**Hand-over after the visit: servo motor for wrist and tool-changer axes**

The customer builds robot wrists, tool changers and small feed axes for one large machine builder. That builder reopens prices every year, so the customer wants a second source for a small AC servo motor with a holding brake and an absolute encoder. They take 30,000 a year. They will pay 120 euros in the first year and expect three per cent off in each year after.

**Ratings**
- 0.65 N m at stall, 2.5 N m peak, 6,000 rpm, 0.35 kW, from their 200 V class three-phase amplifier.
- With power off, the brake must hold the full stall torque. It releases on 24 V DC, less 10 per cent at worst.
- 65,536 counts a turn on a serial line at 5 V. The amplifier's 6 V battery keeps the turn count.
- The shaft takes 200 N across at mid-key and 50 N along, either way.

**Must fit**
- 60 mm square flange, pilot 50 h7 x 3, four 5.5 mm holes on a 70 mm circle.
- Shaft 9 h6, ending 25 mm from the mounting face, key 3 x 3 x 20, M3 thread in the end.
- Their cable plugs. Power and brake plugs have four ways on a 5 mm square and two M3 screws, 7.6 by 23.4 mm apart on a diagonal. The signal plug is a ten-way bayonet. All three go on from the same side, and a fitter must not be able to swap power and brake.

**Limits**
- At most 120 mm behind the mounting face, no wider than the flange, and 45 mm from the axis on the connector side without plugs.
- 1.6 kg.
- Coolant splash: IP65 with plugs on. Surroundings up to 40 °C.

We machine, press, wind and assemble in-house. We buy from foundries, forges, moulders, extruders, sintering and spring makers, rubber cutters, platers and board assemblers.

---

**What has to share 120 mm**

A seal, two bearings, a brake, a motor and an encoder must stand in line within 120 mm. The connectors may rise 45 mm from the axis. I start with the motor, since its torque sets its length.

Ferrite magnets would be cheapest. They give about a third of the flux of neodymium, so a 34 mm stack would grow to about 100 mm and the motor to more than 170 mm. Neodymium it is: eight poles against twelve teeth, in a stack 55 mm outside, 30 mm inside and 34 mm long. A tooth 4 mm wide carries about 0.185 mWb, which is 1.36 T over 4 x 34 mm. Each tooth has 145 turns, and four coils in parallel make a phase. The torque constant is 1.5 x 4 pole pairs x 145 x 0.185 mWb x √2 = 0.23 N m/A, and I count on 0.22. Stall then takes 3 A. I allow 12.5 A for the peak, since the iron begins to saturate. At 6,000 rpm the winding makes about 80 V between lines, well inside a 200 V supply.

One coil per tooth keeps the end turns short, and a needle can wind it through the 2 mm slot mouth. Both wire ends are wrapped on pins, and a ring-shaped board joins the 24 pins into phases and star. No one sorts wires by hand, which the price needs.

Twelve teeth and eight poles cog 24 times a turn, every 15 degrees. Two rows of magnets offset by 7.5 degrees cancel most of that. The rotor's flux is steady, so its core can be stamped from 1 mm mild steel: 34 sheets, where the stator needs 68 of 0.5 mm electrical steel. The sheets' two stacking holes stand 3.75 degrees off a pole, so turning over the rear half gives the offset from a single die. At 6,000 rpm a 2.1 g magnet pulls outward with 0.0021 x 0.013 x 628² = 11 N. Adhesive carries that, and a 0.2 mm aramid band stays as a guard. Air over the band is 0.45 mm.

**Where the brake goes**

It could sit behind the rotor or in front. The length is the same. Behind, lining dust would be made next to the encoder, on a shaft that narrows to 11 mm and then to 8 mm there. In front, the whole motor lies between dust and encoder, and the hub sits on a 16 mm seat. I put it in front.

A permanent-magnet brake would have no play, but its coil must cancel a field within a narrow voltage window. I choose springs and an electromagnet, which only has to pull hard enough. Six springs of 16 N press an armature on a lined disc, and the disc on an end plate. With linings from 32 to 41 mm across, torque is 2 x 0.3 x 96 N x 18.25 mm = 1.05 N m. The stall torque still holds at a friction of 0.19. The disc slides on a toothed hub, whose 0.07 mm play on each flank gives about 0.7 degrees at the shaft. The armature's 0.1 mm on its sleeves can add 0.25 degrees.

The gap is 0.1 mm, set by guide sleeves in graded lengths. I estimate that the hot coil at 21.6 V pulls 185 N over 0.1 mm and 100 N over 0.2 mm, so the gap may reach 0.2 mm. The sleeves set it within 0.02 mm, which leaves the linings 0.08 mm of wear at worst.

**Shaft and bearings**

The 9 mm end steps up to 15 mm, one ground diameter for both the seal and a 6902 bearing. The seal's lip runs at 4.7 m/s, which suits NBR. With 200 N at mid-key, bending at the step is 200 x 11.5 / 71.6 = 32 MPa, and 200 x 10 / 56 = 36 MPa at the keyway's end. Tripled for the notch, that is 108 MPa; C45 bears about 250 MPa in rotation. The front bearing takes 200 x 94.5 / 71.8 = 263 N and the rear 608 takes 63 N.

The front bearing locates the shaft, so thrust goes straight into the flange. Its outer ring is bonded in and clamped by a spring-steel keeper under the brake. The rear one floats on a wave washer. The price of this is that heat opens the encoder's gap, since aluminium outgrows steel by about 11.5e-6 per K: 88 mm x 11.5e-6 x 60 K = 0.06 mm.

**Housings**

Milling the front housing from bar would start with 60 x 61 x 39 mm, 0.39 kg, and turn most of it into chips. At 30,000 a year I die-cast both housings in aluminium and machine only what must fit, seal or take a screw. Two castings also need one seam where a tube with two end shields has two. The front one holds seal, bearing and brake. The rear one holds stator and rear bearing, bored in one chucking.

The stator is shrunk in 0.08 mm tight. Heating the housing to 160 °C opens it by 55 x 23e-6 x 140 = 0.18 mm. In service a rise of 100 K takes back 0.06 mm of the grip, so a spring pin in a notch of the rim also stops the stator from turning. Four M3 x 35 screws join the housings. Their heads lie 0.4 mm below the mounting face, because the corners belong to the customer's M5 screws.

**Three plugs, no loose power wires**

Each socket stands over what it feeds: brake at 13.6 mm from the flange face, power at 75 mm over the rear end turns, signals at 98 mm on the encoder cover. The brake's contacts plug through a window into a terminal on the brake. The three phase contacts are cranked and plug into a terminal on the ring board. Flying leads would cost soldering and routing on every motor. The earth contact stands 0.9 mm taller than the phases, so it makes first, and has its own strap and screw to bare housing. The two front ways are bevelled toward the flange in the power socket and away from it in the brake socket, so the plugs cannot be swapped. Apart from the brake coil's own two ends, only the signals use leads: six thin ones to a keyed plug, long enough for the cover to come off 30 mm with the plug in.

**The encoder**

A magnet on the shaft's end with a chip over it would be cheaper, but its error of some tenths of a degree is dozens of counts, since one count is 0.0055 degrees. I use a 34 mm glass disc with 512 lines, interpolated 128 times. Lamp and board sit on one glass-filled PPS base. The mask stands 0.3 mm off the disc. The hub slides to that gap and is locked on a flat of the shaft, and the board shifts 0.3 mm each way for alignment. The red cover is moulded PBT.

O-rings close the housing seam and the receptacle, an NBR gasket the cover, and sponge gaskets the two sockets. Solid stops set the squeeze of each gasket.

**Order of work**

Bearing and keeper go into the front housing, then the brake, screwed shut on a toothed mandrel so that its disc is centred, then its socket. With the brake released, the rotor enters from the rear and takes its circlip. The potted stator, in its warm-fitted housing, is guided over the magnets and screwed down. Lip seal, power socket, encoder and cover follow. The angle to the magnets is measured and stored. The encoder can be serviced in place. The brake cannot: the motor must come off the machine, since the machine covers the heads of the housing screws.

**Check against the brief**

- Stall and peak torque, 0.35 kW: to be tested. The wire carries 0.75 A in 0.055 mm², nearly 14 A/mm², and the winding loses 3 x 3² x 1 Ω = 27 W cold, about 39 W at 130 °C. Heat is the main risk, and the winding has no sensor of its own; the amplifier's heat model and a sensor on the encoder board must protect it. Before release the winding's temperature must be worked out.
- 6,000 rpm on 200 V: met, 80 V.
- Brake holds 0.65 N m: met, 1.05 N m new and 1.02 N m worn, at a friction of 0.3. Release at 21.6 V with worn linings: to be tested, 100 N against 93 N of springs. So thin a margin calls for softer springs or a stronger coil.
- 200 N across: met for strength, with 108 MPa in the shaft against 250 MPa, and 263 N on a front bearing rated at about 4.3 kN. Bearing life under that load and thrust together at full speed: to be tested.
- 50 N along: met outward, on the housing's shoulder. Toward the encoder, to be tested: I expect the washer to hold about 55 N, and beyond that the shaft shifts about 0.1 mm, which the mask gap must absorb.
- 65,536 counts: 512 x 128 by calculation, the interpolation to be tested. Turn count on the battery: to be tested. Serial line at 5 V: not shown; the board's circuit isn't in the model, and the customer must give the protocol.
- Flange and shaft: met, pilot 49.99 x 3 mm, holes 5.5 mm on 70 mm, shaft 8.995 mm, ending at 25 mm, with its key and M3 thread. Plugs: ways and screws match, all from above; the bayonet must be tried with the customer's plug. Swapping power and brake: prevented.
- Size: met, 108 mm behind the face, 60 mm wide, 38 mm above the axis.
- Mass: met, 1.4 kg.
- IP65 and 40 °C: to be tested.
- Price: not costed. Die-cast housings, needle-wound coils, plug-in contacts and the single rotor die serve it.

About 1 degree of play under the brake is the trade for its simple release, and the customer must still say whether their axes can bear it. When power goes, a vertical axis can drop by that much, besides what it falls while the brake closes. The model's stop still cuts the phases and the brake's relay together. It must go in order instead: the amplifier brings the axis to rest, the relay opens, and the phases are cut only when the brake has closed. A timer in the stop circuit, not in the model yet, must cut both if the amplifier fails. Before the motor is released for vertical axes, the brake's closing time must be measured, to set that delay. For a mains failure the need is missed, and the model has no such hold: it must be worked out and tried whether the charge in the amplifier's capacitors can hold the axis until the brake has closed.

design.py (build123d, millimetres) builds the pieces and their assembly, and ends with product, the parts list, where each made piece names the folder of its shop programs. Its other words: bodies: what moves as one, the first standing still; joins: how the copies of a body hold; joints: a tree, each at 0 in the pose drawn; after: joints that move first; flexible: thin and springy; stops: copies that meet at the end of a range; springs: their two ends; cables: drawn only; order: each copy with the way it comes from, and how far; show: about six seconds of the product at work; stands: false if it is held, hung or bolted down; mounted: what a wall, door or bench holds; yearly: how many are made in a year; spec: the ratings, loads, sizes and flows of such a product; drives: what moves each axis; tools: tool points with their payload. Part 1 of 3:

FILE: design.py
"""AC servo motor: 60 mm flange, 0.65 N m, 6000 rpm, with holding brake and absolute encoder.

Pieces on the motor's axis are drawn along their own Z, with Y up; stations count from the flange face.
"""
from functools import cache
from itertools import pairwise
from math import atan2, cos, degrees, hypot, radians, sin, sqrt, tan

from build123d import *


# ---- Stations along the axis
AXIS_HEIGHT = 30
SHAFT_END, SHOULDER, SEAM, BODY_END, COVER_START, COVER_END = -25, -3.5, 31.5, 87, 88.2, 108
STOCK = 0.6  # machining stock on the die castings
LEAD_IN = 0.4

# ---- Front housing; the flange is the 60 mm servo flange: pilot 50 h7 x 3, four 5.5 holes on a 70 circle
FLANGE, FLANGE_THICK, FLANGE_CORNER, FLANGE_BLEND, FLANGE_BEVEL = 60, 5.5, 4.2, 2, 0.4
PILOT_D, PILOT_HIGH, MOUNT_CIRCLE, MOUNT_HOLE = 49.99, 3, 70, 5.5
SPOT_D, SPOT_DEEP = 9.2, 0.2  # flat seats behind the flange for M5 screws to ISO 4762 and washers to ISO 7092
FRONT_DRAFT, BODY_DRAFT, PLASTIC_DRAFT = 0.9, 0.7, 1
RELIEF, RELIEF_R, EDGE_R = 19.6, 5, 2
TIE_X, TIE_Y, NOTCH_WIDE, NOTCH_DEEP = 26.5, 16.2, 6.4, 3.4
SEAL_D, SEAL_WIDE, SEAL_AT, LIP_D = 26, 5, -2, 24
SPIGOT_D, SPIGOT_PLAY, SPIGOT_LONG = 56, 0.03, 3.8
GROOVE_D, GROOVE_AT, GROOVE_WIDE = 54.4, 32.7, 1.4  # stretches an O-ring 54 x 1 and squeezes it 20%
BRAKE_BORE = 52.1
POCKET_IN, POCKET_OUT, POCKET_FLOOR, RIB = 17.5, 24.9, 3, 5
BRAKE_WINDOW, WINDOW_R = (6, 11), 2

# ---- Stator housing
STATOR_BORE, REAR_WALL, BOSS_D, BOSS_AT = 54.92, 83.5, 28.4, 75.5  # the bore shrinks on the stator, 0.08 tight
WASHER_SEAT, REAR_HOLE, RECESS_D, RECESS_DEEP = 84, 12, 30, 1.2
POWER_WINDOW, POWER_WINDOW_X, POWER_WINDOW_DEEP = (12.4, 14), 1.2, 5.5
STATOR_PIN, STATOR_PIN_X, STATOR_PIN_FOOT, STATOR_NOTCH = (2, 4), -7.2, 26.5, (2.1, 1.2)  # clocks the stator, from under the power socket
LABEL, LABEL_R, LABEL_AT, LABEL_THICK = (34, 30), 1, 50, 0.1

# ---- Bearings (bore, outside, width) and shaft; the shaft's end is 9 h6 with a 3 x 3 key to DIN 6885
FRONT_BEARING, FRONT_BEARING_AT = (15, 28, 7), 4.2  # 6902; the brake is stacked behind it
REAR_BEARING, REAR_BEARING_AT = (8, 22, 7), 76  # 608
KEEPER_NIP = 0.2  # the front bearing stands so far above the housing's floor
BONDED_PLAY = 0.02  # for the retaining compound round its outer ring
COLLAR_AT = FRONT_BEARING_AT + FRONT_BEARING[2]
FLOOR = COLLAR_AT - KEEPER_NIP
SHAFT_D, JOURNAL_D = 8.995, 15.008
COLLAR_D, HUB_SEAT_D, CORE_SEAT_D, NECK_D, TAIL_SEAT_D, TAIL_D, TAIL_END = 18, 16.03, 14.04, 11, 8.005, 5.99, 95.5
TAIL_FLAT, TAIL_FLAT_AT, CENTRE_D = 2.5, 89, 2.4
CLIP_GROOVE_D, CLIP_GROOVE_WIDE, UNDERCUT_WIDE, UNDERCUT_DEEP = 14.3, 1.1, 1.1, 0.25  # DIN 471 and DIN 509
KEY, KEY_LONG, KEYWAY_WIDE, KEYWAY_DEEP, KEY_TURN = 3, 20, 2.98, 1.8, 220  # the keyway is 3 P9

# ---- Stator and rotor: 12 teeth, 8 poles, 0.45 of air over the band
STACK_AT, SHEET, SHEETS = 38, 0.5, 68
STACK = SHEET * SHEETS
STACK_END = STACK_AT + STACK
STATOR_D, STATOR_ID, TEETH, TOOTH, SHOE, SLOT_FLOOR, SLOT_MOUTH, SLOT_R = 55, 30, 12, 4, 16, 23.85, 2, 0.7
PEG_CIRCLE, PEG_HOLE, LINER, LINER_MOUTH, LINER_PROUD = 50.4, 1.2, 0.25, 2.2, 1.5
CAP_THICK, CAP_R, INSULATOR_HIGH, INSULATOR_D, INSULATOR_WALL_D = 1.9, 0.4, 5.1, 51.8, 50.8
COIL_FROM, COIL_TO, NEEDLE_LANE = 16.3, 22.9, 1.4  # a coil's side has 15 mm2 beside the winding needle's lane
COIL_PIN, COIL_PIN_R, COIL_PIN_PITCH, COIL_PIN_FOOT, PIN_NOTCH = (0.8, 5.2), 24, 3.2, 1.2, (5.4, 3.7)
RING_BOARD_D, RING_BOARD_ID, RING_BOARD_THICK, COIL_PIN_HOLE, LEG_HOLE = 50.6, 31.2, 1, 1, 1.4
PHASE_TERMINAL, PHASE_TERMINAL_TOP, LEG_D, LEG_HIGH, TERMINAL_MOUTH = (15, 6.4, 4.8), 22.6, 1.2, 17.6, 1.4
RING_BOARD_AT = STACK_END + INSULATOR_HIGH
RING_BOARD_END = RING_BOARD_AT + RING_BOARD_THICK
POTTING_ID, POTTING_D, POTTING_AT, POTTING_END = 30.2, 51.4, 32.6, 78.8
CORE_D, CORE_BORE, POLES, SKEW, CORE_RIB = 23.6, 14, 8, 7.5, (1, 0.4)
STACKING_HOLE, STACKING_CIRCLE = 1.6, 18.8
CORE_SHEET = 1  # the rotor's flux is steady, so that its sheets may be thick
CORE_SHEETS = round(STACK / CORE_SHEET)
MAGNET_WIDE, MAGNET_EDGE, ROTOR_D, BAND = 8, 0.95, 28.7, 0.2

# ---- Brake: 6 springs x 16 N, two faces at 18.3 mm: 1.05 N m at a friction of 0.3, and the stall torque still at 0.19
KEEPER_THICK, KEEPER_ID, TONGUE_WIDE, TONGUE_TIP, KEEPER_ROOM = 0.8, 36, 9, 12.5, (20.5, 0.3)
BRAKE_D, BRAKE_ID, BRAKE_LONG, COIL_GROOVE, BRAKE_BACK = 52, 19.4, 11.6, (14.5, 20), 3
BRAKE_CIRCLE, FIX_TURN, SLEEVE_TURN, SPRING_TURNS = 46, 15, 60, (38, 112)  # each three times round
BRAKE_PIN, BRAKE_PIN_TURN, BRAKE_PIN_SUNK, BRAKE_PIN_HOLE = (2.5, 8), 195, 4, 2.7  # clocks the keeper and the brake
SPRING_D, SPRING_WIRE, SPRING_FREE, SPRING_POCKET, SPRING_POCKET_DEEP = 3.8, 0.6, 10.8, 4.1, 7.5
BRAKE_TERMINAL, BRAKE_TERMINAL_FOOT, TERMINAL_LUG = (9.6, 5, 4.4), 20.3, (0.8, 1.8)
BRAKE_GAP, PLATE_D, ARMATURE_THICK, END_PLATE_THICK, END_PLATE_ID = 0.1, 51, 2.4, 1.9, 26
DISC_D, DISC_THICK, DISC_PLAY, LINING_ID, LINING_THICK = 41, 0.8, 0.07, 32, 1
SLEEVE_D, SLEEVE_SEAT, SLEEVE_SUNK, SLEEVE_PLAY, HEAD_NOTCH = 4.15, 4.2, 1, 0.1, 5.5
HUB_AT, HUB_LONG, HUB_BORE, HUB_ROOT, HUB_TIP, HUB_TEETH, HUB_LEAD = 26.5, 8, 16, 10.4, 12, 18, (0.45, 0.6)
BOBBIN_WALL, BOBBIN_LONG = 0.8, 8.4
BRAKE_AT = FLOOR + KEEPER_THICK
POLE_FACE = BRAKE_AT + BRAKE_LONG
ARMATURE_AT = POLE_FACE + BRAKE_GAP
DISC_AT = ARMATURE_AT + ARMATURE_THICK + LINING_THICK
END_PLATE_AT = DISC_AT + DISC_THICK + LINING_THICK
SLEEVE_LONG = END_PLATE_AT - POLE_FACE + SLEEVE_SUNK
SPRING_FITTED = SPRING_POCKET_DEEP + BRAKE_GAP

# ---- Encoder
BASE_D, BASE_ID, BASE_THICK, BASE_CIRCLE, BASE_POST_D = 48.2, 14, 2, 41.4, 5
BASE_SCREW_TURNS, BASE_POST_TURNS = (210, 330), (30, 150, 270)
CODE_D, CODE_ID, CODE_THICK, CODE_AT, TRACK_R, CODE_PLAY = 34, 10, 1, 94.9, 14.2, 0.1  # the disc is centred by its track, within its play
CODE_HUB_AT, CODE_HUB_END, CODE_HUB_D, CODE_FLANGE_D, CODE_FLANGE_THICK, CODE_HUB_BORE = 89.4, 96.2, 12, 16, 1.3, 6
SET_SCREW, SET_SCREW_AT = (3, 4), 91.5
BOARD_D, BOARD_THICK, BOARD_TOP, BOARD_HOLE, BOARD_EYE = 47, 1.6, 22, 2.8, 7  # the board shifts 0.3 each way to align its mask
LAMP_D, LAMP_RIM, LAMP_CAN, LAMP_HIGH, LENS_D, LAMP_SEAT = 4.65, (5.4, 0.3), 3.6, 4.4, 4.2, 1  # TO-46
LAMP_LEAD_R, LAMP_PITCH, LAMP_HOLE, LAMP_WELL = 20.2, 2.54, 0.9, (7.8, 2.8)
SENSOR, MASK_THICK = (4, 4, 0.9), 0.3  # the mask's six windows lie within 2.8 x 2.4, inside the lamp's beam
MASK_GAP = 0.3  # keeps the disc off the mask when a thrust takes up the shaft's end play
MASK_AT = CODE_AT + CODE_THICK + MASK_GAP
BOARD_AT = MASK_AT + MASK_THICK + SENSOR[2]
HEADER, HEADER_AT, PLUG, PLUG_PITCH, PLUG_GRIP = (10.75, 4.05, 4.25), 7.9, (8.6, 5.7, 3), 1.25, 0.02  # JST GH, 6 ways

# ---- Encoder cover and its gasket
COVER_HALF, COVER_RELIEF, COVER_TOP, COVER_EAR, COVER_STEP, COVER_STEP_R = 28.9, 19.3, 29, 4.3, (22.4, 11.9), 4
COVER_X, COVER_Y, GASKET_PROUD = 26, 15.8, 0.5
COVER_WALL, COVER_RIB, STOP_D, GASKET_THICK = 2, (13.6, 20.7), 4.8, 1.5
ROOM_STEP_R = 5  # the corners inside the screw recesses stand clear of the encoder's base and board
COVER_LONG = COVER_END - COVER_START

# ---- Sockets: four ways on a 5 mm square, two M3 threads for the plug
BRAKE_SOCKET_AT, POWER_SOCKET_AT, SOCKET_SEAT, SOCKET_PAD = 13.6, 75, 31, 30
BRAKE_BASE, POWER_BASE, SOCKET_BASE_HIGH, BUMP_AT, BUMP_R = (18, 34, 4), (19.5, 34, 3), 2.3, -6, 4.5
EAR_LONG, EAR_FROM, EAR_TO, EAR_HIGH, EAR_R = 16, 8, 16, 7, 3
BLOCK, BLOCK_HIGH, WAY, WAY_PITCH, WAY_BEVEL, WAY_FLOOR = (12, 13.4), 5, (4.2, 4), 5, 1.2, 1
INSERT_X, INSERT_Y, INSERT_D, INSERT_LONG, SOCKET_SCREW_SEAT = 3.8, 11.7, 4.6, 5.7, 4.7
INSERT_HOLE, STUD_D, STUD_COLLAR, STUD_SHANK, STUD_NECK = 4, 4, (4.8, 0.8), (3, 3.5), (2.68, 0.5)
STUD_HEX, STUD_HEX_DEEP = 2, 6
PAD_BOSS_D, FOAM_THICK = 5, 1.5  # bosses stop each socket when its foam gasket is squeezed by a third
NOSE_DEEP, BLOCK_FLANGE, MAT_THICK, MAT_GRIP = 2.6, (16.4, 15.4, 1), 1, 0.25
CONTACT_D, CONTACT_LONG, EARTH_LONG = 1.5, 3.8, 4.7  # the earth makes first and breaks last
CONTACT_COLLAR, CONTACT_POINT, COLLAR_SUNK, CONTACT_GRIP = (2.4, 0.5), 0.3, 0.5, 0.08  # a terminal's spring opens by the grip
CRANK_SUNK, CRANK_R, SHEATH_D, TAIL_SHORT = 0.9, 1.5, 3.1, 1.4
EARTH_AT, STRAP_WIDE, STRAP_EYE, STRAP_THICK, LOCK_THICK, EAR_POCKET = (-3.8, -12), 3.6, (3.2, 6.2), 1, 0.4, (6.6, 5.2)
TAIL_X = RING_BOARD_END + PHASE_TERMINAL[2] / 2 - POWER_SOCKET_AT
BRAKE_TERMINAL_AT = BRAKE_SOCKET_AT + WAY_PITCH / 2 - BRAKE_TERMINAL[2] / 2

# ---- Signal receptacle: ten pins in rows of three, four and three
RECEPTACLE_AT, RECEPTACLE_PLATE, PLATE_SCREW_X, PLATE_SCREW_Y = 98, (19.2, 38.2, 1.5), 6.7, 16.3
SHELL_D, SHELL_ID, SHELL_HIGH, CAM_D, SHELL_FLOOR, PIN_PITCH, PLATE_SCREW = 14.2, 12.4, 9, 15.4, 2.5, 2.4, (2.6, 8)
# The bayonet's track, as (along, up, corner radius): down the funnel, under the cam's nose, past the detent and up into the pocket
TRACK = [(-4.1, 9), (1.5, 4.3, 0.3), (0.7, 3.4, 0.4), (-0.3, 3.9, 0.5), (-2.1, 3.9, 0.7), (-2.1, 1.5), (3, 1.5), (5.6, 5.2, 4), (6.9, 9)]
PORT_D, PORT_REBATE, PIN_D, PIN_TIP_D, PIN_LONG, PIN_COLLAR, PIN_TAIL = 12.5, (16.4, 1.15), 1, 0.7, 6, (1.5, 0.4), 2.4

# ---- Threads: pitch, tap drill and clearance hole; tapped holes: size, thread depth and drill depth
THREAD = {2.5: (0.45, 2.05, 2.9), 3: (0.5, 2.5, 3.4)}
TIE_TAP, COVER_TAP, FIX_TAP, SOCKET_TAP = (3, 7.6, 8.6), (3, 7.6, 8.6), (2.5, 5.5, 6.5), (2.5, 4.2, 4.9)
NOSE_TAP, PAD_TAP, SLEEVE_TAP, STUD_TAP = (3, 7, 8.5), (3, 4.35, 5.1), (2.5, 5.6, 6.5), (3, 4, 4.8)
REAR_WALL_THICK = BODY_END - REAR_WALL


def polar(r, angle):
    return r * cos(radians(angle)), r * sin(radians(angle))


def turned(point, angle):
    (x, y), (c, s) = point[:2], polar(1, angle)
    return (x * c - y * s, x * s + y * c, *point[2:])


def slope(long, draft):
    return long * tan(radians(draft))


def corners(x, y):
    return [(x, y), (-x, y), (-x, -y), (x, -y)]


def around(d, first, count):
    return [polar(d / 2, first + 360 * k / count) for k in range(count)]


def four_ways(quarter):
    """A whole outline from its first quarter, mirrored about both axes."""
    half = quarter + [(-x, y, r) for x, y, r in reversed(quarter)]
    return half + [(-x, -y, r) for x, y, r in half]


def outline(points, z=0):
    """A polygon through (x, y) or (x, y, corner radius), anticlockwise, at height z."""
    with BuildSketch(Plane.XY.offset(z)) as sketch:
        Polygon(*[p[:2] for p in points], align=None)
        for radius in sorted({p[2] for p in points if len(p) > 2 and p[2]}):
            spots = [p[:2] for p in points if len(p) > 2 and p[2] == radius]
            fillet([v for v in sketch.vertices() if any(hypot(v.X - x, v.Y - y) < 1e-4 for x, y in spots)], radius)
    return sketch.sketch


def oblong(long, wide, radius, z=0, at=(0, 0)):
    return outline([(at[0] + x, at[1] + y, radius) for x, y in corners(long / 2, wide / 2)], z)


def section(points):
    """The half section of a round piece, through (radius, z) or (radius, z, corner radius)."""
    return Plane.XZ * outline(points)


def ring(inside, outside, start, long, edge=0):
    """The half section of a ring, with chamfered edges if asked."""
    a, b, end = inside / 2, outside / 2, start + long
    if not edge:
        return section([(a, start), (b, start), (b, end), (a, end)])
    return section([(a + edge, start), (b - edge, start), (b, start + edge), (b, end - edge),
                    (b - edge, end), (a + edge, end), (a, end - edge), (a, start + edge)])


def drafted(sketch, high, angle=PLASTIC_DRAFT):
    """A sketch extruded, with its sides leaning in by the draft angle."""
    plane = Plane(sketch.face())
    with BuildPart() as prism:
        extrude(sketch, high)
        draft([face for face in prism.faces() if abs(face.normal_at().dot(plane.z_dir)) < 0.5], plane, angle)
    return prism.part


def tapped_hole(d, thread, drilled):
    """A countersunk, tapped blind hole that runs down from z = 0."""
    core = THREAD[d][1] / 2
    with BuildPart() as hole:
        revolve(section([(0, -drilled - slope(core, 20)), (core, -drilled), (core, -thread), (d / 2, -thread),
                         (d / 2, -0.2), (d / 2 + 0.2, 0), (0, 0)]), Axis.Z)
    return hole.part


def pin_hole(d, deep, draft=0.5):
    """A cored hole that narrows downward from z = 0."""
    with BuildPart() as hole:
        revolve(section([(0, -deep), (d / 2 - slope(deep, draft), -deep), (d / 2, 0), (0, 0)]), Axis.Z)
    return hole.part


def cross(half, relief, edge, top=None):
    """The motor's section: a square with four relieved corners. With top, the upper arm ends square at that height."""
    points = four_ways([(half, relief, edge), (relief, relief, RELIEF_R), (relief, half, edge)])
    return [(x, top, 0) if top and y == half else (x, y, r) for x, y, r in points]


def front_half(z):
    return FLANGE / 2 - slope(z, FRONT_DRAFT)


def body_half(z):
    return front_half(SEAM) - slope(z - SEAM, BODY_DRAFT)


def on_top(z, height):
    """The plane of a connector's seat, in a housing's coordinates: X along the motor, Z up."""
    return Plane(origin=(0, height, z), x_dir=(0, 0, 1), z_dir=(0, 1, 0))


def downward(sketch):
    """A sketch that is symmetric about X, turned over to be extruded downward."""
    return Rot(180, 0, 0) * sketch


SOCKET_SCREWS = [(INSERT_X, INSERT_Y), (-INSERT_X, -INSERT_Y)]
SOCKET_INSERTS = [(-INSERT_X, INSERT_Y), (INSERT_X, -INSERT_Y)]
WAYS = corners(WAY_PITCH / 2, WAY_PITCH / 2)
REAR_WAYS, FRONT_PHASE_WAY, EARTH_WAY = [way for way in WAYS if way[0] > 0], WAYS[1], WAYS[2]
PINS = [(row * PIN_PITCH * sin(radians(60)), (k - (3 - abs(row)) / 2) * PIN_PITCH) for row in (-1, 0, 1) for k in range(4 - abs(row))]
TOOTH_TURNS = [360 * k / TEETH for k in range(TEETH)]
SLOT_TURNS = [360 * (k + 0.5) / TEETH for k in range(TEETH)]
MAGNET_PLACES = [(STACK_AT + row * STACK / 2 + 0.05, row * SKEW + 360 * k / POLES) for row in (0, 1) for k in range(POLES)]
FIXINGS, SLEEVES = around(BRAKE_CIRCLE, FIX_TURN, 3), around(BRAKE_CIRCLE, SLEEVE_TURN, 3)
SPRING_SPOTS = [spot for turn in SPRING_TURNS for spot in around(BRAKE_CIRCLE, turn, 3)]
BRAKE_PIN_SPOT = polar(BRAKE_CIRCLE / 2, BRAKE_PIN_TURN)
MOUNTS, PEGS, STACKING_HOLES = around(MOUNT_CIRCLE, 45, 4), around(PEG_CIRCLE, 0, 6), around(STACKING_CIRCLE, SKEW / 2, 2)
BASE_SCREWS = [polar(BASE_CIRCLE / 2, turn) for turn in BASE_SCREW_TURNS]
BASE_POSTS = [polar(BASE_CIRCLE / 2, turn) for turn in BASE_POST_TURNS]
PHASE_TAILS = [k * WAY_PITCH for k in (-1, 0, 1)]
LEGS = [(across, LEG_HIGH) for across in PHASE_TAILS]
PAD_SPOTS, PLATE_SCREWS = [*SOCKET_INSERTS, EARTH_AT], corners(PLATE_SCREW_X, PLATE_SCREW_Y)


# ======== Housings

def brake_base(z=0, inset=0):
    """The brake socket's footprint, with the bump on its front side."""
    long, wide, radius = BRAKE_BASE
    with BuildSketch(Plane.XY.offset(z)) as sketch:
        RectangleRounded(long - 2 * inset, wide - 2 * inset, radius - inset)
        with Locations((BUMP_AT, 0)):
            Circle(BUMP_R - inset)
        fillet([v for v in sketch.vertices() if abs(v.X + long / 2 - inset) < 1e-4 and abs(v.Y) < BUMP_R], 2)
    return sketch.sketch


def power_base(grow=0):
    long, wide, radius = POWER_BASE
    return oblong(long + 2 * grow, wide + 2 * grow, radius + grow)


def power_window():
    return oblong(*POWER_WINDOW, WINDOW_R, at=(POWER_WINDOW_X, 0))


def brake_window():
    return drafted(on_top(BRAKE_SOCKET_AT + WAY_PITCH / 2, SOCKET_SEAT) * downward(oblong(*BRAKE_WINDOW, WINDOW_R)), 8.5, 3)


def pad_bosses(station, spots, stock=0):
    with BuildPart() as bosses:
        with Locations(*[on_top(station, SOCKET_PAD).location * Location((*spot, 0), (180, 0, 0)) for spot in spots]):
            add(pin_hole(PAD_BOSS_D, SOCKET_SEAT - SOCKET_PAD + stock, 3))
    return bosses.part


def flange_outline(half):
    return four_ways([(half, half - FLANGE_CORNER, 0), (half - FLANGE_CORNER, half, 0)])


def front_pocket():
    """One of the six pockets between the ribs of the front wall, open at its floor's level."""
    with BuildSketch(Plane(origin=(0, 0, FLOOR + STOCK), z_dir=(0, 0, -1), x_dir=(1, 0, 0))) as sketch:
        Circle(POCKET_OUT)
        Circle(POCKET_IN, mode=Mode.SUBTRACT)
        with Locations((RIB / 2 / sin(radians(30)), 0)):
            Polygon((0, 0), polar(FLANGE, -30), polar(FLANGE, 30), align=None, mode=Mode.INTERSECT)
        fillet(sketch.vertices(), 2.2)
    with BuildPart() as pocket:
        add(drafted(sketch.sketch, FLOOR + STOCK - POCKET_FLOOR, 3))
        fillet(pocket.edges().group_by(Axis.Z)[0], 1)
    return pocket.part


@cache
def front_casting():
    """The front housing as it leaves the die."""
    blend_end, half, spigot_end = FLANGE_THICK + FLANGE_BLEND, front_half(-STOCK), SEAM + SPIGOT_LONG + STOCK
    relief = RELIEF + slope(SEAM - blend_end, FRONT_DRAFT)
    with BuildPart() as corner:
        extrude(oblong(20, 20, RELIEF_R, FLANGE_THICK, (relief + 10, relief + 10)), 10)
        fillet(corner.edges().group_by(Axis.Z)[0], FLANGE_BLEND)
    with BuildPart() as casting:
        add(drafted(outline(flange_outline(half), -STOCK), blend_end + STOCK, FRONT_DRAFT))
        with PolarLocations(0, 4):
            add(corner.part, mode=Mode.SUBTRACT)
        loft([outline(cross(front_half(blend_end), relief, 0.3), blend_end),
              outline(cross(front_half(SEAM + STOCK), RELIEF - slope(STOCK, FRONT_DRAFT), EDGE_R), SEAM + STOCK)], ruled=True)
        revolve(section([(0, -PILOT_HIGH - STOCK), (PILOT_D / 2 + 0.4, -PILOT_HIGH - STOCK), (PILOT_D / 2 + STOCK, -STOCK, 0.8),
                         (PILOT_D / 2 + 2, -STOCK), (PILOT_D / 2 + 2, 0), (0, 0)]), Axis.Z)
        revolve(section([(0, SEAM), (SPIGOT_D / 2 + STOCK, SEAM), (SPIGOT_D / 2 + 0.35, spigot_end), (0, spigot_end)]), Axis.Z)
        add(drafted(on_top(BRAKE_SOCKET_AT, SOCKET_PAD - 1.5) * brake_base(), 1.5, 3))
        add(pad_bosses(BRAKE_SOCKET_AT, SOCKET_SCREWS))
        # Cores: brake room and bearing seat from the rear, seal seat from the front
        revolve(section([(0, -PILOT_HIGH - STOCK), (SEAL_D / 2 - 0.3, -PILOT_HIGH - STOCK), (SEAL_D / 2 - 0.75, 2.5), (LIP_D / 2 - 0.5, 2.5),
                         (LIP_D / 2 - 0.3, FRONT_BEARING_AT + 0.5), (FRONT_BEARING[1] / 2 - 0.75, FRONT_BEARING_AT + 0.5),
                         (FRONT_BEARING[1] / 2 - 0.3, FLOOR + STOCK), (BRAKE_BORE / 2 - 1.05, FLOOR + STOCK),
                         (BRAKE_BORE / 2 - 0.25, spigot_end), (0, spigot_end)]), Axis.Z, mode=Mode.SUBTRACT)
        with PolarLocations(0, 6, start_angle=FIX_TURN + 30):
            add(front_pocket(), mode=Mode.SUBTRACT)
        add(brake_window(), mode=Mode.SUBTRACT)
    return casting.part


# The turned contours, as (radius, station)
SPIGOT_END, SPIGOT_R, FRONT_SEAT_R = SEAM + SPIGOT_LONG, (SPIGOT_D - SPIGOT_PLAY) / 2, (FRONT_BEARING[1] + BONDED_PLAY) / 2
FRONT_BORE = [(BRAKE_BORE / 2 + LEAD_IN, SPIGOT_END), (BRAKE_BORE / 2, SPIGOT_END - LEAD_IN), (BRAKE_BORE / 2, FLOOR),
              (FRONT_SEAT_R + LEAD_IN, FLOOR), (FRONT_SEAT_R, FLOOR - LEAD_IN), (FRONT_SEAT_R, FRONT_BEARING_AT),
              (LIP_D / 2, FRONT_BEARING_AT), (LIP_D / 2, SEAL_AT + SEAL_WIDE)]
SEAL_BORE = [(SEAL_D / 2 + 0.3, -PILOT_HIGH), (SEAL_D / 2, 0.6 - PILOT_HIGH), (SEAL_D / 2, SEAL_AT + SEAL_WIDE), (LIP_D / 2, SEAL_AT + SEAL_WIDE)]
PILOT = [(PILOT_D / 2 - 0.5, -PILOT_HIGH), (PILOT_D / 2, 0.5 - PILOT_HIGH), (PILOT_D / 2, 0)]
SPIGOT = [(SPIGOT_R - 0.3, SPIGOT_END), (SPIGOT_R, SPIGOT_END - 0.5), (SPIGOT_R, SEAM)]


def make_front_housing():
    far, near = SPIGOT_END + 2, -PILOT_HIGH - 2
    with BuildPart() as housing:
        add(front_casting())
        revolve(section([(0, near), (FLANGE, near), (FLANGE, 0), *PILOT[::-1], *SEAL_BORE, *FRONT_BORE[-2::-1], *SPIGOT,
                         (FLANGE, SEAM), (FLANGE, far), (0, far)]), Axis.Z, mode=Mode.SUBTRACT)
        revolve(ring(GROOVE_D, FLANGE, GROOVE_AT, GROOVE_WIDE), Axis.Z, mode=Mode.SUBTRACT)
        chamfer(housing.faces().filter_by(Plane.XY).filter_by(lambda face: abs(face.center().Z) < 0.01)[0].outer_wire().edges(), FLANGE_BEVEL)
        with Locations(*[(x, y, FLANGE_THICK + FLANGE_BLEND) for x, y in MOUNTS]):
            CounterBoreHole(MOUNT_HOLE / 2, SPOT_D / 2, FLANGE_BLEND + SPOT_DEEP, FLANGE_THICK + FLANGE_BLEND)
        with BuildSketch():
            with Locations(*corners(TIE_X + NOTCH_WIDE / 2, TIE_Y)):
                SlotCenterToCenter(NOTCH_WIDE, NOTCH_WIDE)
        extrude(amount=NOTCH_DEEP, mode=Mode.SUBTRACT)
        with BuildSketch():
            with Locations(*corners(TIE_X, TIE_Y)):
                Circle(THREAD[3][2] / 2)
        extrude(amount=SEAM, mode=Mode.SUBTRACT)
        with Locations(*[(x, y, FLOOR) for x, y in FIXINGS]):
            add(tapped_hole(*FIX_TAP), mode=Mode.SUBTRACT)
        with Locations((*BRAKE_PIN_SPOT, FLOOR)):
            CounterSinkHole(BRAKE_PIN[0] / 2, BRAKE_PIN[0] / 2 + 0.3, BRAKE_PIN_SUNK, 90)
        with Locations(*[on_top(BRAKE_SOCKET_AT, SOCKET_SEAT).location * Pos(spot) for spot in SOCKET_SCREWS]):
            add(tapped_hole(*SOCKET_TAP), mode=Mode.SUBTRACT)
    return housing.part


@cache
def stator_casting():
    """The stator housing as it leaves the die."""
    start, end, mouth = SEAM - STOCK, BODY_END + STOCK, STATOR_BORE / 2 - 0.3
    with BuildPart() as casting:
        add(drafted(outline(cross(body_half(start), RELIEF, EDGE_R), start), end - start, BODY_DRAFT))
        add(drafted(on_top(POWER_SOCKET_AT, SOCKET_PAD - 2) * power_base(0.4), 2, 3))
        add(pad_bosses(POWER_SOCKET_AT, SOCKET_INSERTS))
        add(pad_bosses(POWER_SOCKET_AT, [EARTH_AT], STOCK))
        revolve(section([(0, start), (mouth, start), (mouth - slope(REAR_WALL - start, 1.35), REAR_WALL, 1.5), (BOSS_D / 2 + 0.45, REAR_WALL, 1.5),
                         (BOSS_D / 2, BOSS_AT, 0.8), (REAR_BEARING[1] / 2 - 0.3, BOSS_AT), (REAR_BEARING[1] / 2 - 0.8, WASHER_SEAT - 0.5, 0.6),
                         (REAR_HOLE / 2 - 0.3, WASHER_SEAT - 0.5), (REAR_HOLE / 2 - 0.7, end), (0, end)]), Axis.Z, mode=Mode.SUBTRACT)
    return casting.part


BODY_BORE = [(SPIGOT_D / 2 + 0.3, SEAM), (SPIGOT_D / 2, SEAM + 0.8), (SPIGOT_D / 2, SPIGOT_END + 0.3), (STATOR_BORE / 2, SPIGOT_END + 1.1),
             (STATOR_BORE / 2, STACK_END), (STATOR_BORE / 2 - 2, STACK_END)]
REAR_SEAT = [(REAR_BEARING[1] / 2 + LEAD_IN, BOSS_AT), (REAR_BEARING[1] / 2 + 0.005, BOSS_AT + LEAD_IN),
             (REAR_BEARING[1] / 2 + 0.005, WASHER_SEAT), (REAR_HOLE / 2, WASHER_SEAT)]
RECESS = [(RECESS_D / 2 + 0.3, BODY_END), (RECESS_D / 2, BODY_END - 0.3), (RECESS_D / 2, BODY_END - RECESS_DEEP),
          (REAR_HOLE / 2, BODY_END - RECESS_DEEP), (REAR_HOLE / 2, WASHER_SEAT)]


def make_stator_housing():
    near, far = SEAM - 2, BODY_END + 2
    with BuildPart() as housing:
        add(stator_casting())
        revolve(section([(0, near), (FLANGE, near), (FLANGE, SEAM), *BODY_BORE, (REAR_SEAT[0][0], STACK_END), *REAR_SEAT, *RECESS[-2::-1],
                         (FLANGE, BODY_END), (FLANGE, far), (0, far)]), Axis.Z, mode=Mode.SUBTRACT)
        with Locations(*[Location((x, y, SEAM), (180, 0, 0)) for x, y in corners(TIE_X, TIE_Y)]):
            add(tapped_hole(*TIE_TAP), mode=Mode.SUBTRACT)
        with Locations(*[(x, y, BODY_END) for x, y in corners(COVER_X, COVER_Y)]):
            add(tapped_hole(*COVER_TAP), mode=Mode.SUBTRACT)
        pad, seat = on_top(POWER_SOCKET_AT, SOCKET_PAD), on_top(POWER_SOCKET_AT, SOCKET_SEAT)
        extrude(pad * power_window(), -POWER_WINDOW_DEEP, mode=Mode.SUBTRACT)
        with Locations(pad.location * Pos(STATOR_PIN_X, 0)):
            CounterSinkHole(STATOR_PIN[0] / 2, STATOR_PIN[0] / 2 + 0.2, STATOR_PIN[1], 90)
        with BuildSketch(seat):  # the earth's boss is faced bright after painting
            with Locations(EARTH_AT):
                Circle(PAD_BOSS_D / 2)
        extrude(amount=STOCK, mode=Mode.SUBTRACT)
        with Locations(*[seat.location * Pos(spot) for spot in PAD_SPOTS]):
            add(tapped_hole(*PAD_TAP), mode=Mode.SUBTRACT)
        with Locations(*[(x, y, BODY_END) for x, y in BASE_SCREWS]):
            add(tapped_hole(2.5, REAR_WALL_THICK + 1, REAR_WALL_THICK + 2), mode=Mode.SUBTRACT)
    return housing.part


def make_label():
    with BuildPart() as label:
        extrude(oblong(*LABEL, LABEL_R), LABEL_THICK)
    return label.part


# ======== Shaft and rotor

def undercut(d, start):
    return ring(d - 2 * UNDERCUT_DEEP, d + 1, start, UNDERCUT_WIDE)


TAIL_STEP = REAR_BEARING_AT + REAR_BEARING[2] + 0.6
SHAFT_NOSE = [(SHAFT_D / 2 - 0.5, SHAFT_END), (SHAFT_D / 2, SHAFT_END + 0.5), (SHAFT_D / 2, SHOULDER, 0.5), (JOURNAL_D / 2 - 0.6, SHOULDER),
              (JOURNAL_D / 2, SHOULDER + 1), (JOURNAL_D / 2, COLLAR_AT), (COLLAR_D / 2 - 0.3, COLLAR_AT), (COLLAR_D / 2, COLLAR_AT + 0.3), (COLLAR_D / 2, HUB_AT)]
SHAFT_TAIL = [(TAIL_D / 2 - LEAD_IN, TAIL_END), (TAIL_D / 2, TAIL_END - LEAD_IN), (TAIL_D / 2, TAIL_STEP), (TAIL_SEAT_D / 2 - 0.3, TAIL_STEP),
              (TAIL_SEAT_D / 2, TAIL_STEP - 0.5), (TAIL_SEAT_D / 2, REAR_BEARING_AT), (NECK_D / 2, REAR_BEARING_AT), (NECK_D / 2, STACK_END + 0.8),
              (CORE_SEAT_D / 2 - LEAD_IN, STACK_END + 0.8), (CORE_SEAT_D / 2, STACK_END), (CORE_SEAT_D / 2, STACK_AT), (HUB_SEAT_D / 2 - 0.3, STACK_AT),
              (HUB_SEAT_D / 2, STACK_AT - 0.8), (HUB_SEAT_D / 2, HUB_AT), (COLLAR_D / 2, HUB_AT)]
UNDERCUTS = [(JOURNAL_D, COLLAR_AT - UNDERCUT_WIDE), (HUB_SEAT_D, HUB_AT), (TAIL_SEAT_D, REAR_BEARING_AT), (TAIL_D, TAIL_STEP)]


def key_plan(z, wide):
    """The key and its keyway: square at the shaft's end, round at the other."""
    return Plane(origin=(z, 0, SHAFT_END), x_dir=(0, 0, 1), z_dir=(1, 0, 0)) * outline(
        [(0, -wide / 2), (KEY_LONG, -wide / 2, wide / 2 - 0.01), (KEY_LONG, wide / 2, wide / 2 - 0.01), (0, wide / 2)])


def make_shaft():
    """The seat of the rotor core is knurled; the flat on the tail clocks the code wheel."""
    with BuildPart() as shaft:
        revolve(section([(0, SHAFT_END), *SHAFT_NOSE, *SHAFT_TAIL[-2::-1], (CENTRE_D / 2, TAIL_END), (0, TAIL_END - CENTRE_D / 2)]), Axis.Z)
        revolve(ring(CLIP_GROOVE_D, COLLAR_D, FRONT_BEARING_AT - CLIP_GROOVE_WIDE, CLIP_GROOVE_WIDE), Axis.Z, mode=Mode.SUBTRACT)
        for d, start in UNDERCUTS:
            revolve(undercut(d, start), Axis.Z, mode=Mode.SUBTRACT)
        extrude(key_plan(SHAFT_D / 2 - KEYWAY_DEEP, KEYWAY_WIDE), KEY, mode=Mode.SUBTRACT)
        with Locations(Location((0, 0, SHAFT_END), (180, 0, 0))):
            add(tapped_hole(*NOSE_TAP), mode=Mode.SUBTRACT)
        with Locations((TAIL_FLAT, 0, TAIL_FLAT_AT)):
            Box(TAIL_D, TAIL_D, TAIL_END - TAIL_FLAT_AT, align=(Align.MIN, Align.CENTER, Align.MIN), mode=Mode.SUBTRACT)
    return shaft.part


def make_key():
    with BuildPart() as key:
        extrude(key_plan(SHAFT_D / 2 - KEYWAY_DEEP, KEY), KEY)
    return key.part


def make_rotor_lamination():
    """Stacked on two pins of a fixture. Their holes stand half the skew off a pole, so that turning the rear row's sheets over gives the skew."""
    wide, high = CORE_RIB
    with BuildPart() as sheet:
        with BuildSketch() as sketch:
            Circle(CORE_D / 2)
            with PolarLocations(CORE_D / 2, POLES, start_angle=180 / POLES):
                RectangleRounded(2 * high, wide, 0.25)
            Circle(CORE_BORE / 2, mode=Mode.SUBTRACT)
            with Locations(*STACKING_HOLES):
                Circle(STACKING_HOLE / 2, mode=Mode.SUBTRACT)
        extrude(amount=CORE_SHEET)
    return sheet.part


def make_magnet():
    """Crowned: its edges are 0.38 as thick as its middle."""
    inside, half = CORE_D / 2 + 0.02, MAGNET_WIDE / 2
    foot = sqrt(inside ** 2 - half ** 2)
    with BuildPart() as magnet:
        with BuildSketch():
            with BuildLine():
                ThreePointArc((foot, -half), (inside, 0), (foot, half))
                Line((foot, half), (foot + MAGNET_EDGE, half))
                ThreePointArc((foot + MAGNET_EDGE, half), (ROTOR_D / 2, 0), (foot + MAGNET_EDGE, -half))
                Line((foot + MAGNET_EDGE, -half), (foot, -half))
            make_face()
        extrude(amount=STACK / 2 - 0.1, dir=(0, 0, 1))
    return magnet.part


def make_magnet_band():
    with BuildPart() as band:
        revolve(ring(ROTOR_D, ROTOR_D + 2 * BAND, 0, STACK), Axis.Z)
    return band.part


# ======== Stator

def slot_side(inset, mouth):
    """One side of a slot that lies along X, from its mouth to its floor; inset: how far inside the iron."""
    half_turn, side, shoe = 180 / TEETH, TOOTH / 2 + inset, SHOE + inset
    c, s = polar(1, half_turn)
    floor = (SLOT_FLOOR - inset - side * s) / c
    return [((shoe - mouth / 2 * s) / c, mouth / 2, 0), turned((shoe, -side, SLOT_R - inset), half_turn), turned((floor, -side, SLOT_R - inset), half_turn)]


def slot_wall(inset, mouth):
    side = slot_side(inset, mouth)
    return [(x, -y, r) for x, y, r in side] + side[::-1]


def slot_outline():
    return [(STATOR_ID / 2 - 1, -SLOT_MOUTH / 2, 0), *slot_wall(0, SLOT_MOUTH), (STATOR_ID / 2 - 1, SLOT_MOUTH / 2, 0)]


def stator_notch():
    """Behind the top tooth, where the yoke carries least flux."""
    (wide, deep), rim = STATOR_NOTCH, STATOR_D / 2
    return [(-wide / 2, rim - deep, 0.25), (wide / 2, rim - deep, 0.25), (wide / 2, rim + 0.5, 0), (-wide / 2, rim + 0.5, 0)]


def make_stator_lamination():
    with BuildPart() as sheet:
        with BuildSketch():
            Circle(STATOR_D / 2)
            Circle(STATOR_ID / 2, mode=Mode.SUBTRACT)
            with PolarLocations(0, TEETH, start_angle=SLOT_TURNS[0]):
                add(outline(slot_outline()), mode=Mode.SUBTRACT)
            with Locations(*PEGS):
                Circle(PEG_HOLE / 2, mode=Mode.SUBTRACT)
            add(outline(stator_notch()), mode=Mode.SUBTRACT)
        extrude(amount=SHEET)
    return sheet.part


def make_slot_liner():
    """Stands out of the stack at both ends, and laps the end insulators there."""
    with BuildPart() as liner:
        extrude(outline(slot_wall(0, LINER_MOUTH) + slot_wall(LINER, LINER_MOUTH)[::-1]), STACK + 2 * LINER_PROUD)
    return liner.part


def coil_pins(turn=0):
    return [turned((COIL_PIN_R, side * COIL_PIN_PITCH / 2), turn) for side in (-1, 1)]


COIL_PINS = [spot for turn in TOOTH_TURNS for spot in coil_pins(turn)]


def liner_room():
    """The slots, as far as they run on into an end insulator."""
    with BuildPart() as room:
        with BuildSketch():
            with PolarLocations(0, TEETH, start_angle=SLOT_TURNS[0]):
                add(outline(slot_outline()))
        extrude(amount=LINER_PROUD + 0.2)
    return room.part


def make_end_insulator():
    """Caps the twelve teeth at one end of the stack, and keeps the coils between two walls. The outer wall is notched for two pins a tooth."""
    wall, lip, cap, lean = COIL_TO + 0.05, POTTING_ID / 2 + 0.1, TOOTH / 2, slope(INSULATOR_HIGH, PLASTIC_DRAFT)
    notch_wide, notch_floor = PIN_NOTCH
    with BuildPart() as tooth:
        extrude(Plane.YZ.offset(SHOE) * outline([(-cap, 0), (cap, 0), (cap, CAP_THICK, 0.15), (-cap, CAP_THICK, 0.15)]), wall + 0.3 - SHOE)
        add(drafted(oblong(COIL_FROM - 0.05 - lip, 6, 0.3, at=((COIL_FROM - 0.05 + lip) / 2, 0)), INSULATOR_HIGH))
    with BuildPart() as insulator:
        revolve(section([(0, 0), (INSULATOR_D / 2, 0), (INSULATOR_D / 2 - 0.02, 1), (INSULATOR_WALL_D / 2 + lean, 1, 0.3),
                         (INSULATOR_WALL_D / 2, INSULATOR_HIGH), (0, INSULATOR_HIGH)]), Axis.Z)
        add(drafted(outline([polar(wall / cos(radians(180 / TEETH)), turn) for turn in SLOT_TURNS]), INSULATOR_HIGH, -PLASTIC_DRAFT), mode=Mode.SUBTRACT)
        with PolarLocations(0, TEETH):
            add(tooth.part)
            add(drafted(oblong(5, notch_wide, 0, notch_floor, (COIL_PIN_R, 0)), INSULATOR_HIGH, -PLASTIC_DRAFT), mode=Mode.SUBTRACT)
        add(liner_room(), mode=Mode.SUBTRACT)
        with Locations(*[(x, y, notch_floor) for x, y in COIL_PINS]):
            Hole(COIL_PIN[0] / 2, notch_floor - COIL_PIN_FOOT)
        with Locations(*PEGS):
            add(pin_hole(PEG_HOLE - 0.1, 1.4, 3))
    return insulator.part


COIL_IN = TOOTH / 2 + LINER + 0.01


def turn_outline(r, build):
    return Plane.YZ.offset(r) * oblong(2 * (COIL_IN + build), STACK + 2 * (CAP_THICK + build), CAP_R + build, at=(0, STACK / 2))


def coil_room():
    """All that a coil and its two ends take up, with the tooth and the pins inside it."""
    with BuildPart() as room:
        loft([turn_outline(r, slope(r, 180 / TEETH) - NEEDLE_LANE / 2 / cos(radians(180 / TEETH)) - COIL_IN) for r in (COIL_FROM, COIL_TO)], ruled=True)
        with BuildSketch(Plane.XY.offset(STACK + PIN_NOTCH[1] + 0.2)):
            with Locations(*coil_pins()):
                Circle(COIL_PIN[0] / 2 + 0.3)
                Rectangle(COIL_PIN_R - COIL_TO + 0.5, 0.3, align=(Align.MAX, Align.CENTER))
        extrude(amount=0.9)
    return room.part


def make_coil():
    """145 turns on one tooth, two thirds of its room; the needle wraps both ends round their pins."""
    with BuildPart() as coil:
        add(coil_room())
        extrude(turn_outline(COIL_FROM, 0), COIL_TO - COIL_FROM, mode=Mode.SUBTRACT)
        with Locations(*[(x, y, STACK + INSULATOR_HIGH) for x, y in coil_pins()]):
            Hole(COIL_PIN[0] / 2, INSULATOR_HIGH - PIN_NOTCH[1])
    return coil.part


def make_potting():
    """Resin round the end turns and the connection board, and along the slots: it insulates them from the brake and the housing."""
    inside, outside = POTTING_ID / 2, SLOT_FLOOR - LINER - 0.05
    insulator, coil, liner = make_end_insulator(), coil_room(), make_slot_liner()
    with BuildPart() as potting:
        revolve(ring(POTTING_ID, POTTING_D, POTTING_AT, STACK_AT - POTTING_AT), Axis.Z)
        revolve(ring(POTTING_ID, POTTING_D, STACK_END, POTTING_END - STACK_END), Axis.Z)
        with BuildSketch(Plane.XY.offset(STACK_AT)):
            with PolarLocations((inside + outside) / 2 + 0.02, TEETH, start_angle=SLOT_TURNS[0]):
                Rectangle(outside - inside, NEEDLE_LANE - 0.04)
        extrude(amount=STACK)
        with Locations(*[Location((0, 0, STACK_AT), (0, 0, turn)) for turn in TOOTH_TURNS]):
            add(coil, mode=Mode.SUBTRACT)
        with Locations(*[Location((0, 0, STACK_AT - LINER_PROUD), (0, 0, turn)) for turn in SLOT_TURNS]):
            add(liner, mode=Mode.SUBTRACT)
        with Locations(Location((0, 0, STACK_AT), (0, 180, 0)), (0, 0, STACK_END)):
            add(insulator, mode=Mode.SUBTRACT)
        revolve(ring(RING_BOARD_ID, RING_BOARD_D, RING_BOARD_AT, RING_BOARD_THICK), Axis.Z, mode=Mode.SUBTRACT)
        with Locations(*[(x, y, STACK_END + COIL_PIN_FOOT + COIL_PIN[1]) for x, y in COIL_PINS]):
            Hole(COIL_PIN[0] / 2, COIL_PIN[1])
        with Locations((0, 0, RING_BOARD_END)):
            add(terminal_body(PHASE_TERMINAL, PHASE_TERMINAL_TOP), mode=Mode.SUBTRACT)
        add([solid for solid in potting.solids().sort_by(SortBy.VOLUME)[-1:]], mode=Mode.REPLACE)
    return potting.part


def make_connection_board():
    with BuildPart() as board:
        with BuildSketch():
            Circle(RING_BOARD_D / 2)
            Circle(RING_BOARD_ID / 2, mode=Mode.SUBTRACT)
            with Locations(*COIL_PINS):
                Circle(COIL_PIN_HOLE / 2, mode=Mode.SUBTRACT)
            with Locations(*LEGS):
                Circle(LEG_HOLE / 2, mode=Mode.SUBTRACT)
        extrude(amount=RING_BOARD_THICK)
    return board.part


def terminal_body(size, top):
    wide, high, thick = size
    with BuildPart() as body:
        extrude(oblong(wide, high, 0.3, at=(0, top - high / 2)), thick)
    return body.part


def socket_strip(size, top, ways, mouth):
    """A row of sprung sockets that open upward, each behind a funnel; mouth: (diameter, depth) of the room before its spring."""
    # The bronze springs are drawn as one with their plastic body, and a little into the contacts that they press
    (d, deep), r, floor = mouth, (CONTACT_D - CONTACT_GRIP) / 2, 0.7 - size[1]
    with BuildPart() as way:
        revolve(section([(0, floor), (r, floor), (r, -deep - 0.3), (r + 0.2, -deep), (d / 2, -deep), (d / 2, -0.4), (d / 2 + 0.4, 0), (0, 0)]), Axis.Z)
    with BuildPart() as strip:
        add(terminal_body(size, top))
        with Locations(*[on_top(size[2] / 2, top).location * Pos(0, across) for across in ways]):
            add(way.part, mode=Mode.SUBTRACT)
    return strip.part


def make_phase_terminal():
    """Stands on the connection board under the power socket's window; the phase contacts plug into it, sheath and all."""
    with BuildPart() as terminal:
        add(socket_strip(PHASE_TERMINAL, PHASE_TERMINAL_TOP, PHASE_TAILS, (SHEATH_D + 0.2, TERMINAL_MOUTH)))
        with BuildSketch():
            with Locations(*LEGS):
                Circle(LEG_D / 2)
        extrude(amount=-RING_BOARD_THICK)
    return terminal.part


# ======== Brake

def notch(wide, turn, at=BRAKE_CIRCLE / 2):
    """A round-ended notch that runs from the radius at out through a plate's rim."""
    r, rim = wide / 2, BRAKE_D / 2 + 1.5
    return [turned(p, turn) for p in [(at - r, -r, r - 0.05), (rim, -r, 0), (rim, r, 0), (at - r, r, r - 0.05)]]


def three_notches(wide, first):
    return [notch(wide, first + 120 * k) for k in range(3)]


KEEPER_NOTCHES = [*three_notches(THREAD[2.5][2], FIX_TURN), notch(BRAKE_PIN_HOLE, BRAKE_PIN_TURN)]
ARMATURE_NOTCHES = three_notches(SLEEVE_D + SLEEVE_PLAY, SLEEVE_TURN) + three_notches(HEAD_NOTCH, FIX_TURN)
END_PLATE_NOTCHES = three_notches(2.7, SLEEVE_TURN) + three_notches(HEAD_NOTCH, FIX_TURN)


def notched_plate(inside, notches, thick):
    with BuildPart() as plate:
        with BuildSketch():
            Circle(PLATE_D / 2)
            Circle(inside / 2, mode=Mode.SUBTRACT)
            for points in notches:
                add(outline(points), mode=Mode.SUBTRACT)
        extrude(amount=thick)
    return plate.part

def keeper_opening():
    with BuildSketch() as opening:
        Circle(KEEPER_ID / 2)
        with PolarLocations(0, 3, start_angle=FIX_TURN):
            add(oblong(KEEPER_ID, TONGUE_WIDE, 1.5, at=(TONGUE_TIP + KEEPER_ID / 2, 0)), mode=Mode.SUBTRACT)
        fillet([v for v in opening.vertices() if hypot(v.X, v.Y) > KEEPER_ID / 2 - 0.01], 1.5)
    return opening.sketch


def make_bearing_keeper():
    """Its three tongues clamp the front bearing's outer ring with 150 to 380 N; they are drawn flat, into the ring."""
    with BuildPart() as keeper:
        add(notched_plate(2 * TONGUE_TIP, KEEPER_NOTCHES, KEEPER_THICK))
        extrude(keeper_opening(), KEEPER_THICK, mode=Mode.SUBTRACT)
    return keeper.part


def make_armature():
    return notched_plate(BRAKE_ID, ARMATURE_NOTCHES, ARMATURE_THICK)


def make_end_plate():
    return notched_plate(END_PLATE_ID, END_PLATE_NOTCHES, END_PLATE_THICK)


def coil_groove():
    """The groove between the poles, with the gap in the outer one that the coil's terminal stands in."""
    with BuildSketch() as groove:
        Circle(COIL_GROOVE[1])
        Rectangle(BRAKE_TERMINAL[0] + 0.2, BRAKE_D, align=(Align.CENTER, Align.MIN))
        Circle(COIL_GROOVE[0], mode=Mode.SUBTRACT)
    return groove.sketch


def brake_pot(long):
    """The brake body as pressed: two poles, a seat for the terminal, and room in its back for the keeper's tongues."""
    (room_r, room), seat = KEEPER_ROOM, BRAKE_TERMINAL_AT - BRAKE_AT
    with BuildPart() as pot:
        revolve(section([(BRAKE_ID / 2, room), (room_r - room, room), (room_r, 0), (BRAKE_D / 2 - 0.6, 0), (BRAKE_D / 2 - 0.2, 0.4), (BRAKE_D / 2, 0.4),
                         (BRAKE_D / 2, long), (BRAKE_ID / 2, long)]), Axis.Z)
        extrude(Pos(0, 0, BRAKE_BACK) * coil_groove(), long, mode=Mode.SUBTRACT)
        step = outline([(BRAKE_TERMINAL_FOOT, seat), (BRAKE_D, seat), (BRAKE_D, BRAKE_BACK), (BRAKE_TERMINAL_FOOT - slope(BRAKE_BACK - seat, 5), BRAKE_BACK)])
        extrude(Plane.YZ * step, BRAKE_TERMINAL[0] / 2 + 0.1, both=True, mode=Mode.SUBTRACT)
    return pot.part


def make_brake_body():
    with BuildPart() as body:
        add(brake_pot(BRAKE_LONG))
        with Locations((*BRAKE_PIN_SPOT, BRAKE_LONG)):
            Hole(BRAKE_PIN_HOLE / 2, BRAKE_LONG)
        with Locations(*[(x, y, BRAKE_LONG) for x, y in SPRING_SPOTS]):
            Hole(SPRING_POCKET / 2, SPRING_POCKET_DEEP)
        with Locations(*[(x, y, BRAKE_LONG) for x, y in FIXINGS]):
            Hole(THREAD[2.5][2] / 2, BRAKE_LONG)
        with Locations(*[(x, y, BRAKE_LONG) for x, y in SLEEVES]):
            Hole(SLEEVE_SEAT / 2, SLEEVE_SUNK)
            add(tapped_hole(*SLEEVE_TAP), mode=Mode.SUBTRACT)
    return body.part


BOBBIN_IN, BOBBIN_OUT = COIL_GROOVE[0] + 0.1, COIL_GROOVE[1] - 0.15


def make_brake_bobbin():
    barrel, top = BOBBIN_IN + BOBBIN_WALL + 0.1, BOBBIN_LONG - BOBBIN_WALL
    with BuildPart() as bobbin:
        revolve(section([(BOBBIN_IN + slope(BOBBIN_LONG, 0.6), 0), (BOBBIN_OUT, 0), (BOBBIN_OUT, BOBBIN_WALL), (barrel, BOBBIN_WALL + 0.08),
                         (barrel, top - 0.08), (BOBBIN_OUT, top), (BOBBIN_OUT, BOBBIN_LONG), (BOBBIN_IN, BOBBIN_LONG)]), Axis.Z)
    return bobbin.part


def make_brake_coil():
    with BuildPart() as coil:
        revolve(ring(2 * (BOBBIN_IN + BOBBIN_WALL + 0.1), 2 * BOBBIN_OUT - 0.3, BOBBIN_WALL + 0.1, BOBBIN_LONG - 2 * BOBBIN_WALL - 0.2), Axis.Z)
    return coil.part


TERMINAL_LUGS = [(across, BRAKE_TERMINAL_FOOT + 1.2) for _, across in REAR_WAYS]


def make_brake_terminal():
    """Takes the coil's two ends on its lugs; the brake socket's contacts plug into it."""
    with BuildPart() as terminal:
        add(socket_strip(BRAKE_TERMINAL, BRAKE_TERMINAL_FOOT + BRAKE_TERMINAL[1], [across for across, _ in TERMINAL_LUGS], (CONTACT_D + 0.6, 0.5)))
        with BuildSketch(Plane.XY.offset(BRAKE_TERMINAL[2])):
            with Locations(*TERMINAL_LUGS):
                Circle(TERMINAL_LUG[0] / 2)
        extrude(amount=TERMINAL_LUG[1])
    return terminal.part


def make_brake_spring():
    with BuildPart() as spring:
        revolve(ring(SPRING_D - 2 * SPRING_WIRE, SPRING_D, 0, SPRING_FITTED), Axis.Z)
    return spring.part


SLEEVE_BORE = 2.7
SLEEVE_SECTION = [(SLEEVE_BORE / 2, 0), (SLEEVE_D / 2 - 0.2, 0), (SLEEVE_D / 2, 0.2), (SLEEVE_D / 2, SLEEVE_LONG - 0.2),
                  (SLEEVE_D / 2 - 0.2, SLEEVE_LONG), (SLEEVE_BORE / 2, SLEEVE_LONG)]


def make_guide_sleeve():
    """Comes in graded lengths; the set that suits the measured friction disc gives the brake's gap within 0.02."""
    with BuildPart() as sleeve:
        revolve(section(SLEEVE_SECTION), Axis.Z)
    return sleeve.part


def spline_teeth(play=0):
    """The hub's teeth, or with play, square to every flank, those of the disc that slides on them."""
    foot, crest = 1.15, 0.7
    flank = atan2(foot - crest, HUB_TIP - HUB_ROOT)
    root, tip, wider = HUB_ROOT + play, HUB_TIP + play, play * (1 - sin(flank)) / cos(flank)
    tooth = [(root, -foot - wider, 0.3), (tip, -crest - wider, 0.3), (tip, crest + wider, 0.3), (root, foot + wider, 0.3)]
    return [turned(p, 360 * k / HUB_TEETH) for k in range(HUB_TEETH) for p in tooth]


def hub_blank():
    """The teeth are pointed at the end that enters the friction disc."""
    inset, long = HUB_LEAD
    with BuildPart() as blank:
        loft([outline(spline_teeth(-inset)), outline(spline_teeth(), long), outline(spline_teeth(), HUB_LONG)], ruled=True)
    return blank.part


def make_brake_hub():
    with BuildPart() as hub:
        add(hub_blank())
        with Locations((0, 0, HUB_LONG)):
            Hole(HUB_BORE / 2, HUB_LONG)
        chamfer(hub.edges().filter_by(GeomType.CIRCLE).filter_by(lambda edge: abs(edge.radius - HUB_BORE / 2) < 0.01).sort_by(Axis.Z)[0], 0.3)
    return hub.part


def make_disc_core():
    with BuildPart() as core:
        with BuildSketch():
            Circle(DISC_D / 2)
            add(outline(spline_teeth(DISC_PLAY)), mode=Mode.SUBTRACT)
        extrude(amount=DISC_THICK)
    return core.part


def make_lining():
    with BuildPart() as lining:
        revolve(ring(LINING_ID, DISC_D, 0, LINING_THICK), Axis.Z)
    return lining.part


# ======== Encoder

LAMP_LEADS = [(side * LAMP_PITCH / 2, LAMP_LEAD_R) for side in (-1, 1)]


def make_encoder_base():
    high = BOARD_AT - BODY_END
    with BuildPart() as base:
        revolve(section([(BASE_ID / 2, 0), (RECESS_D / 2 - 1.5, 0), (RECESS_D / 2 - 1.45, -1), (RECESS_D / 2 - 0.3, -1), (RECESS_D / 2 - 0.09, -0.7),
                         (RECESS_D / 2 - 0.08, 0), (BASE_D / 2, 0), (BASE_D / 2 - 0.05, BASE_THICK), (BASE_ID / 2 + 0.05, BASE_THICK)]), Axis.Z)
        with Locations(*[Location((x, y, BASE_THICK), (180, 0, 0)) for x, y in BASE_POSTS]):
            add(pin_hole(BASE_POST_D, high - BASE_THICK, PLASTIC_DRAFT))
        with Locations(*[(x, y, high) for x, y in BASE_POSTS]):
            add(pin_hole(1.9, 7), mode=Mode.SUBTRACT)
        with Locations(*[(x, y, BASE_THICK) for x, y in BASE_SCREWS]):
            add(pin_hole(THREAD[2.5][2], BASE_THICK), mode=Mode.SUBTRACT)
        # The lamp's well, open toward its leads
        (well_d, well_high), lead_way = LAMP_WELL, LAMP_PITCH + 1
        with Locations(Location((0, TRACK_R, BASE_THICK), (180, 0, 0))):
            add(pin_hole(well_d, well_high, PLASTIC_DRAFT))
        with Locations((0, TRACK_R, BASE_THICK + well_high)):
            add(pin_hole(LAMP_RIM[0] + 0.15, well_high - LAMP_SEAT, PLASTIC_DRAFT), mode=Mode.SUBTRACT)
        add(drafted(oblong(lead_way, well_d, 0.8, BASE_THICK, (0, TRACK_R + well_d / 2 - 1.2)), well_high, -PLASTIC_DRAFT), mode=Mode.SUBTRACT)
    return base.part


CODE_SPIGOT_R, CODE_FLANGE_AT = CODE_ID / 2 - CODE_PLAY, CODE_AT - CODE_FLANGE_THICK
CODE_HUB_BACK = [(CODE_SPIGOT_R - 0.3, CODE_HUB_END), (CODE_SPIGOT_R, CODE_HUB_END - 0.3), (CODE_SPIGOT_R, CODE_AT), (CODE_FLANGE_D / 2, CODE_AT)]
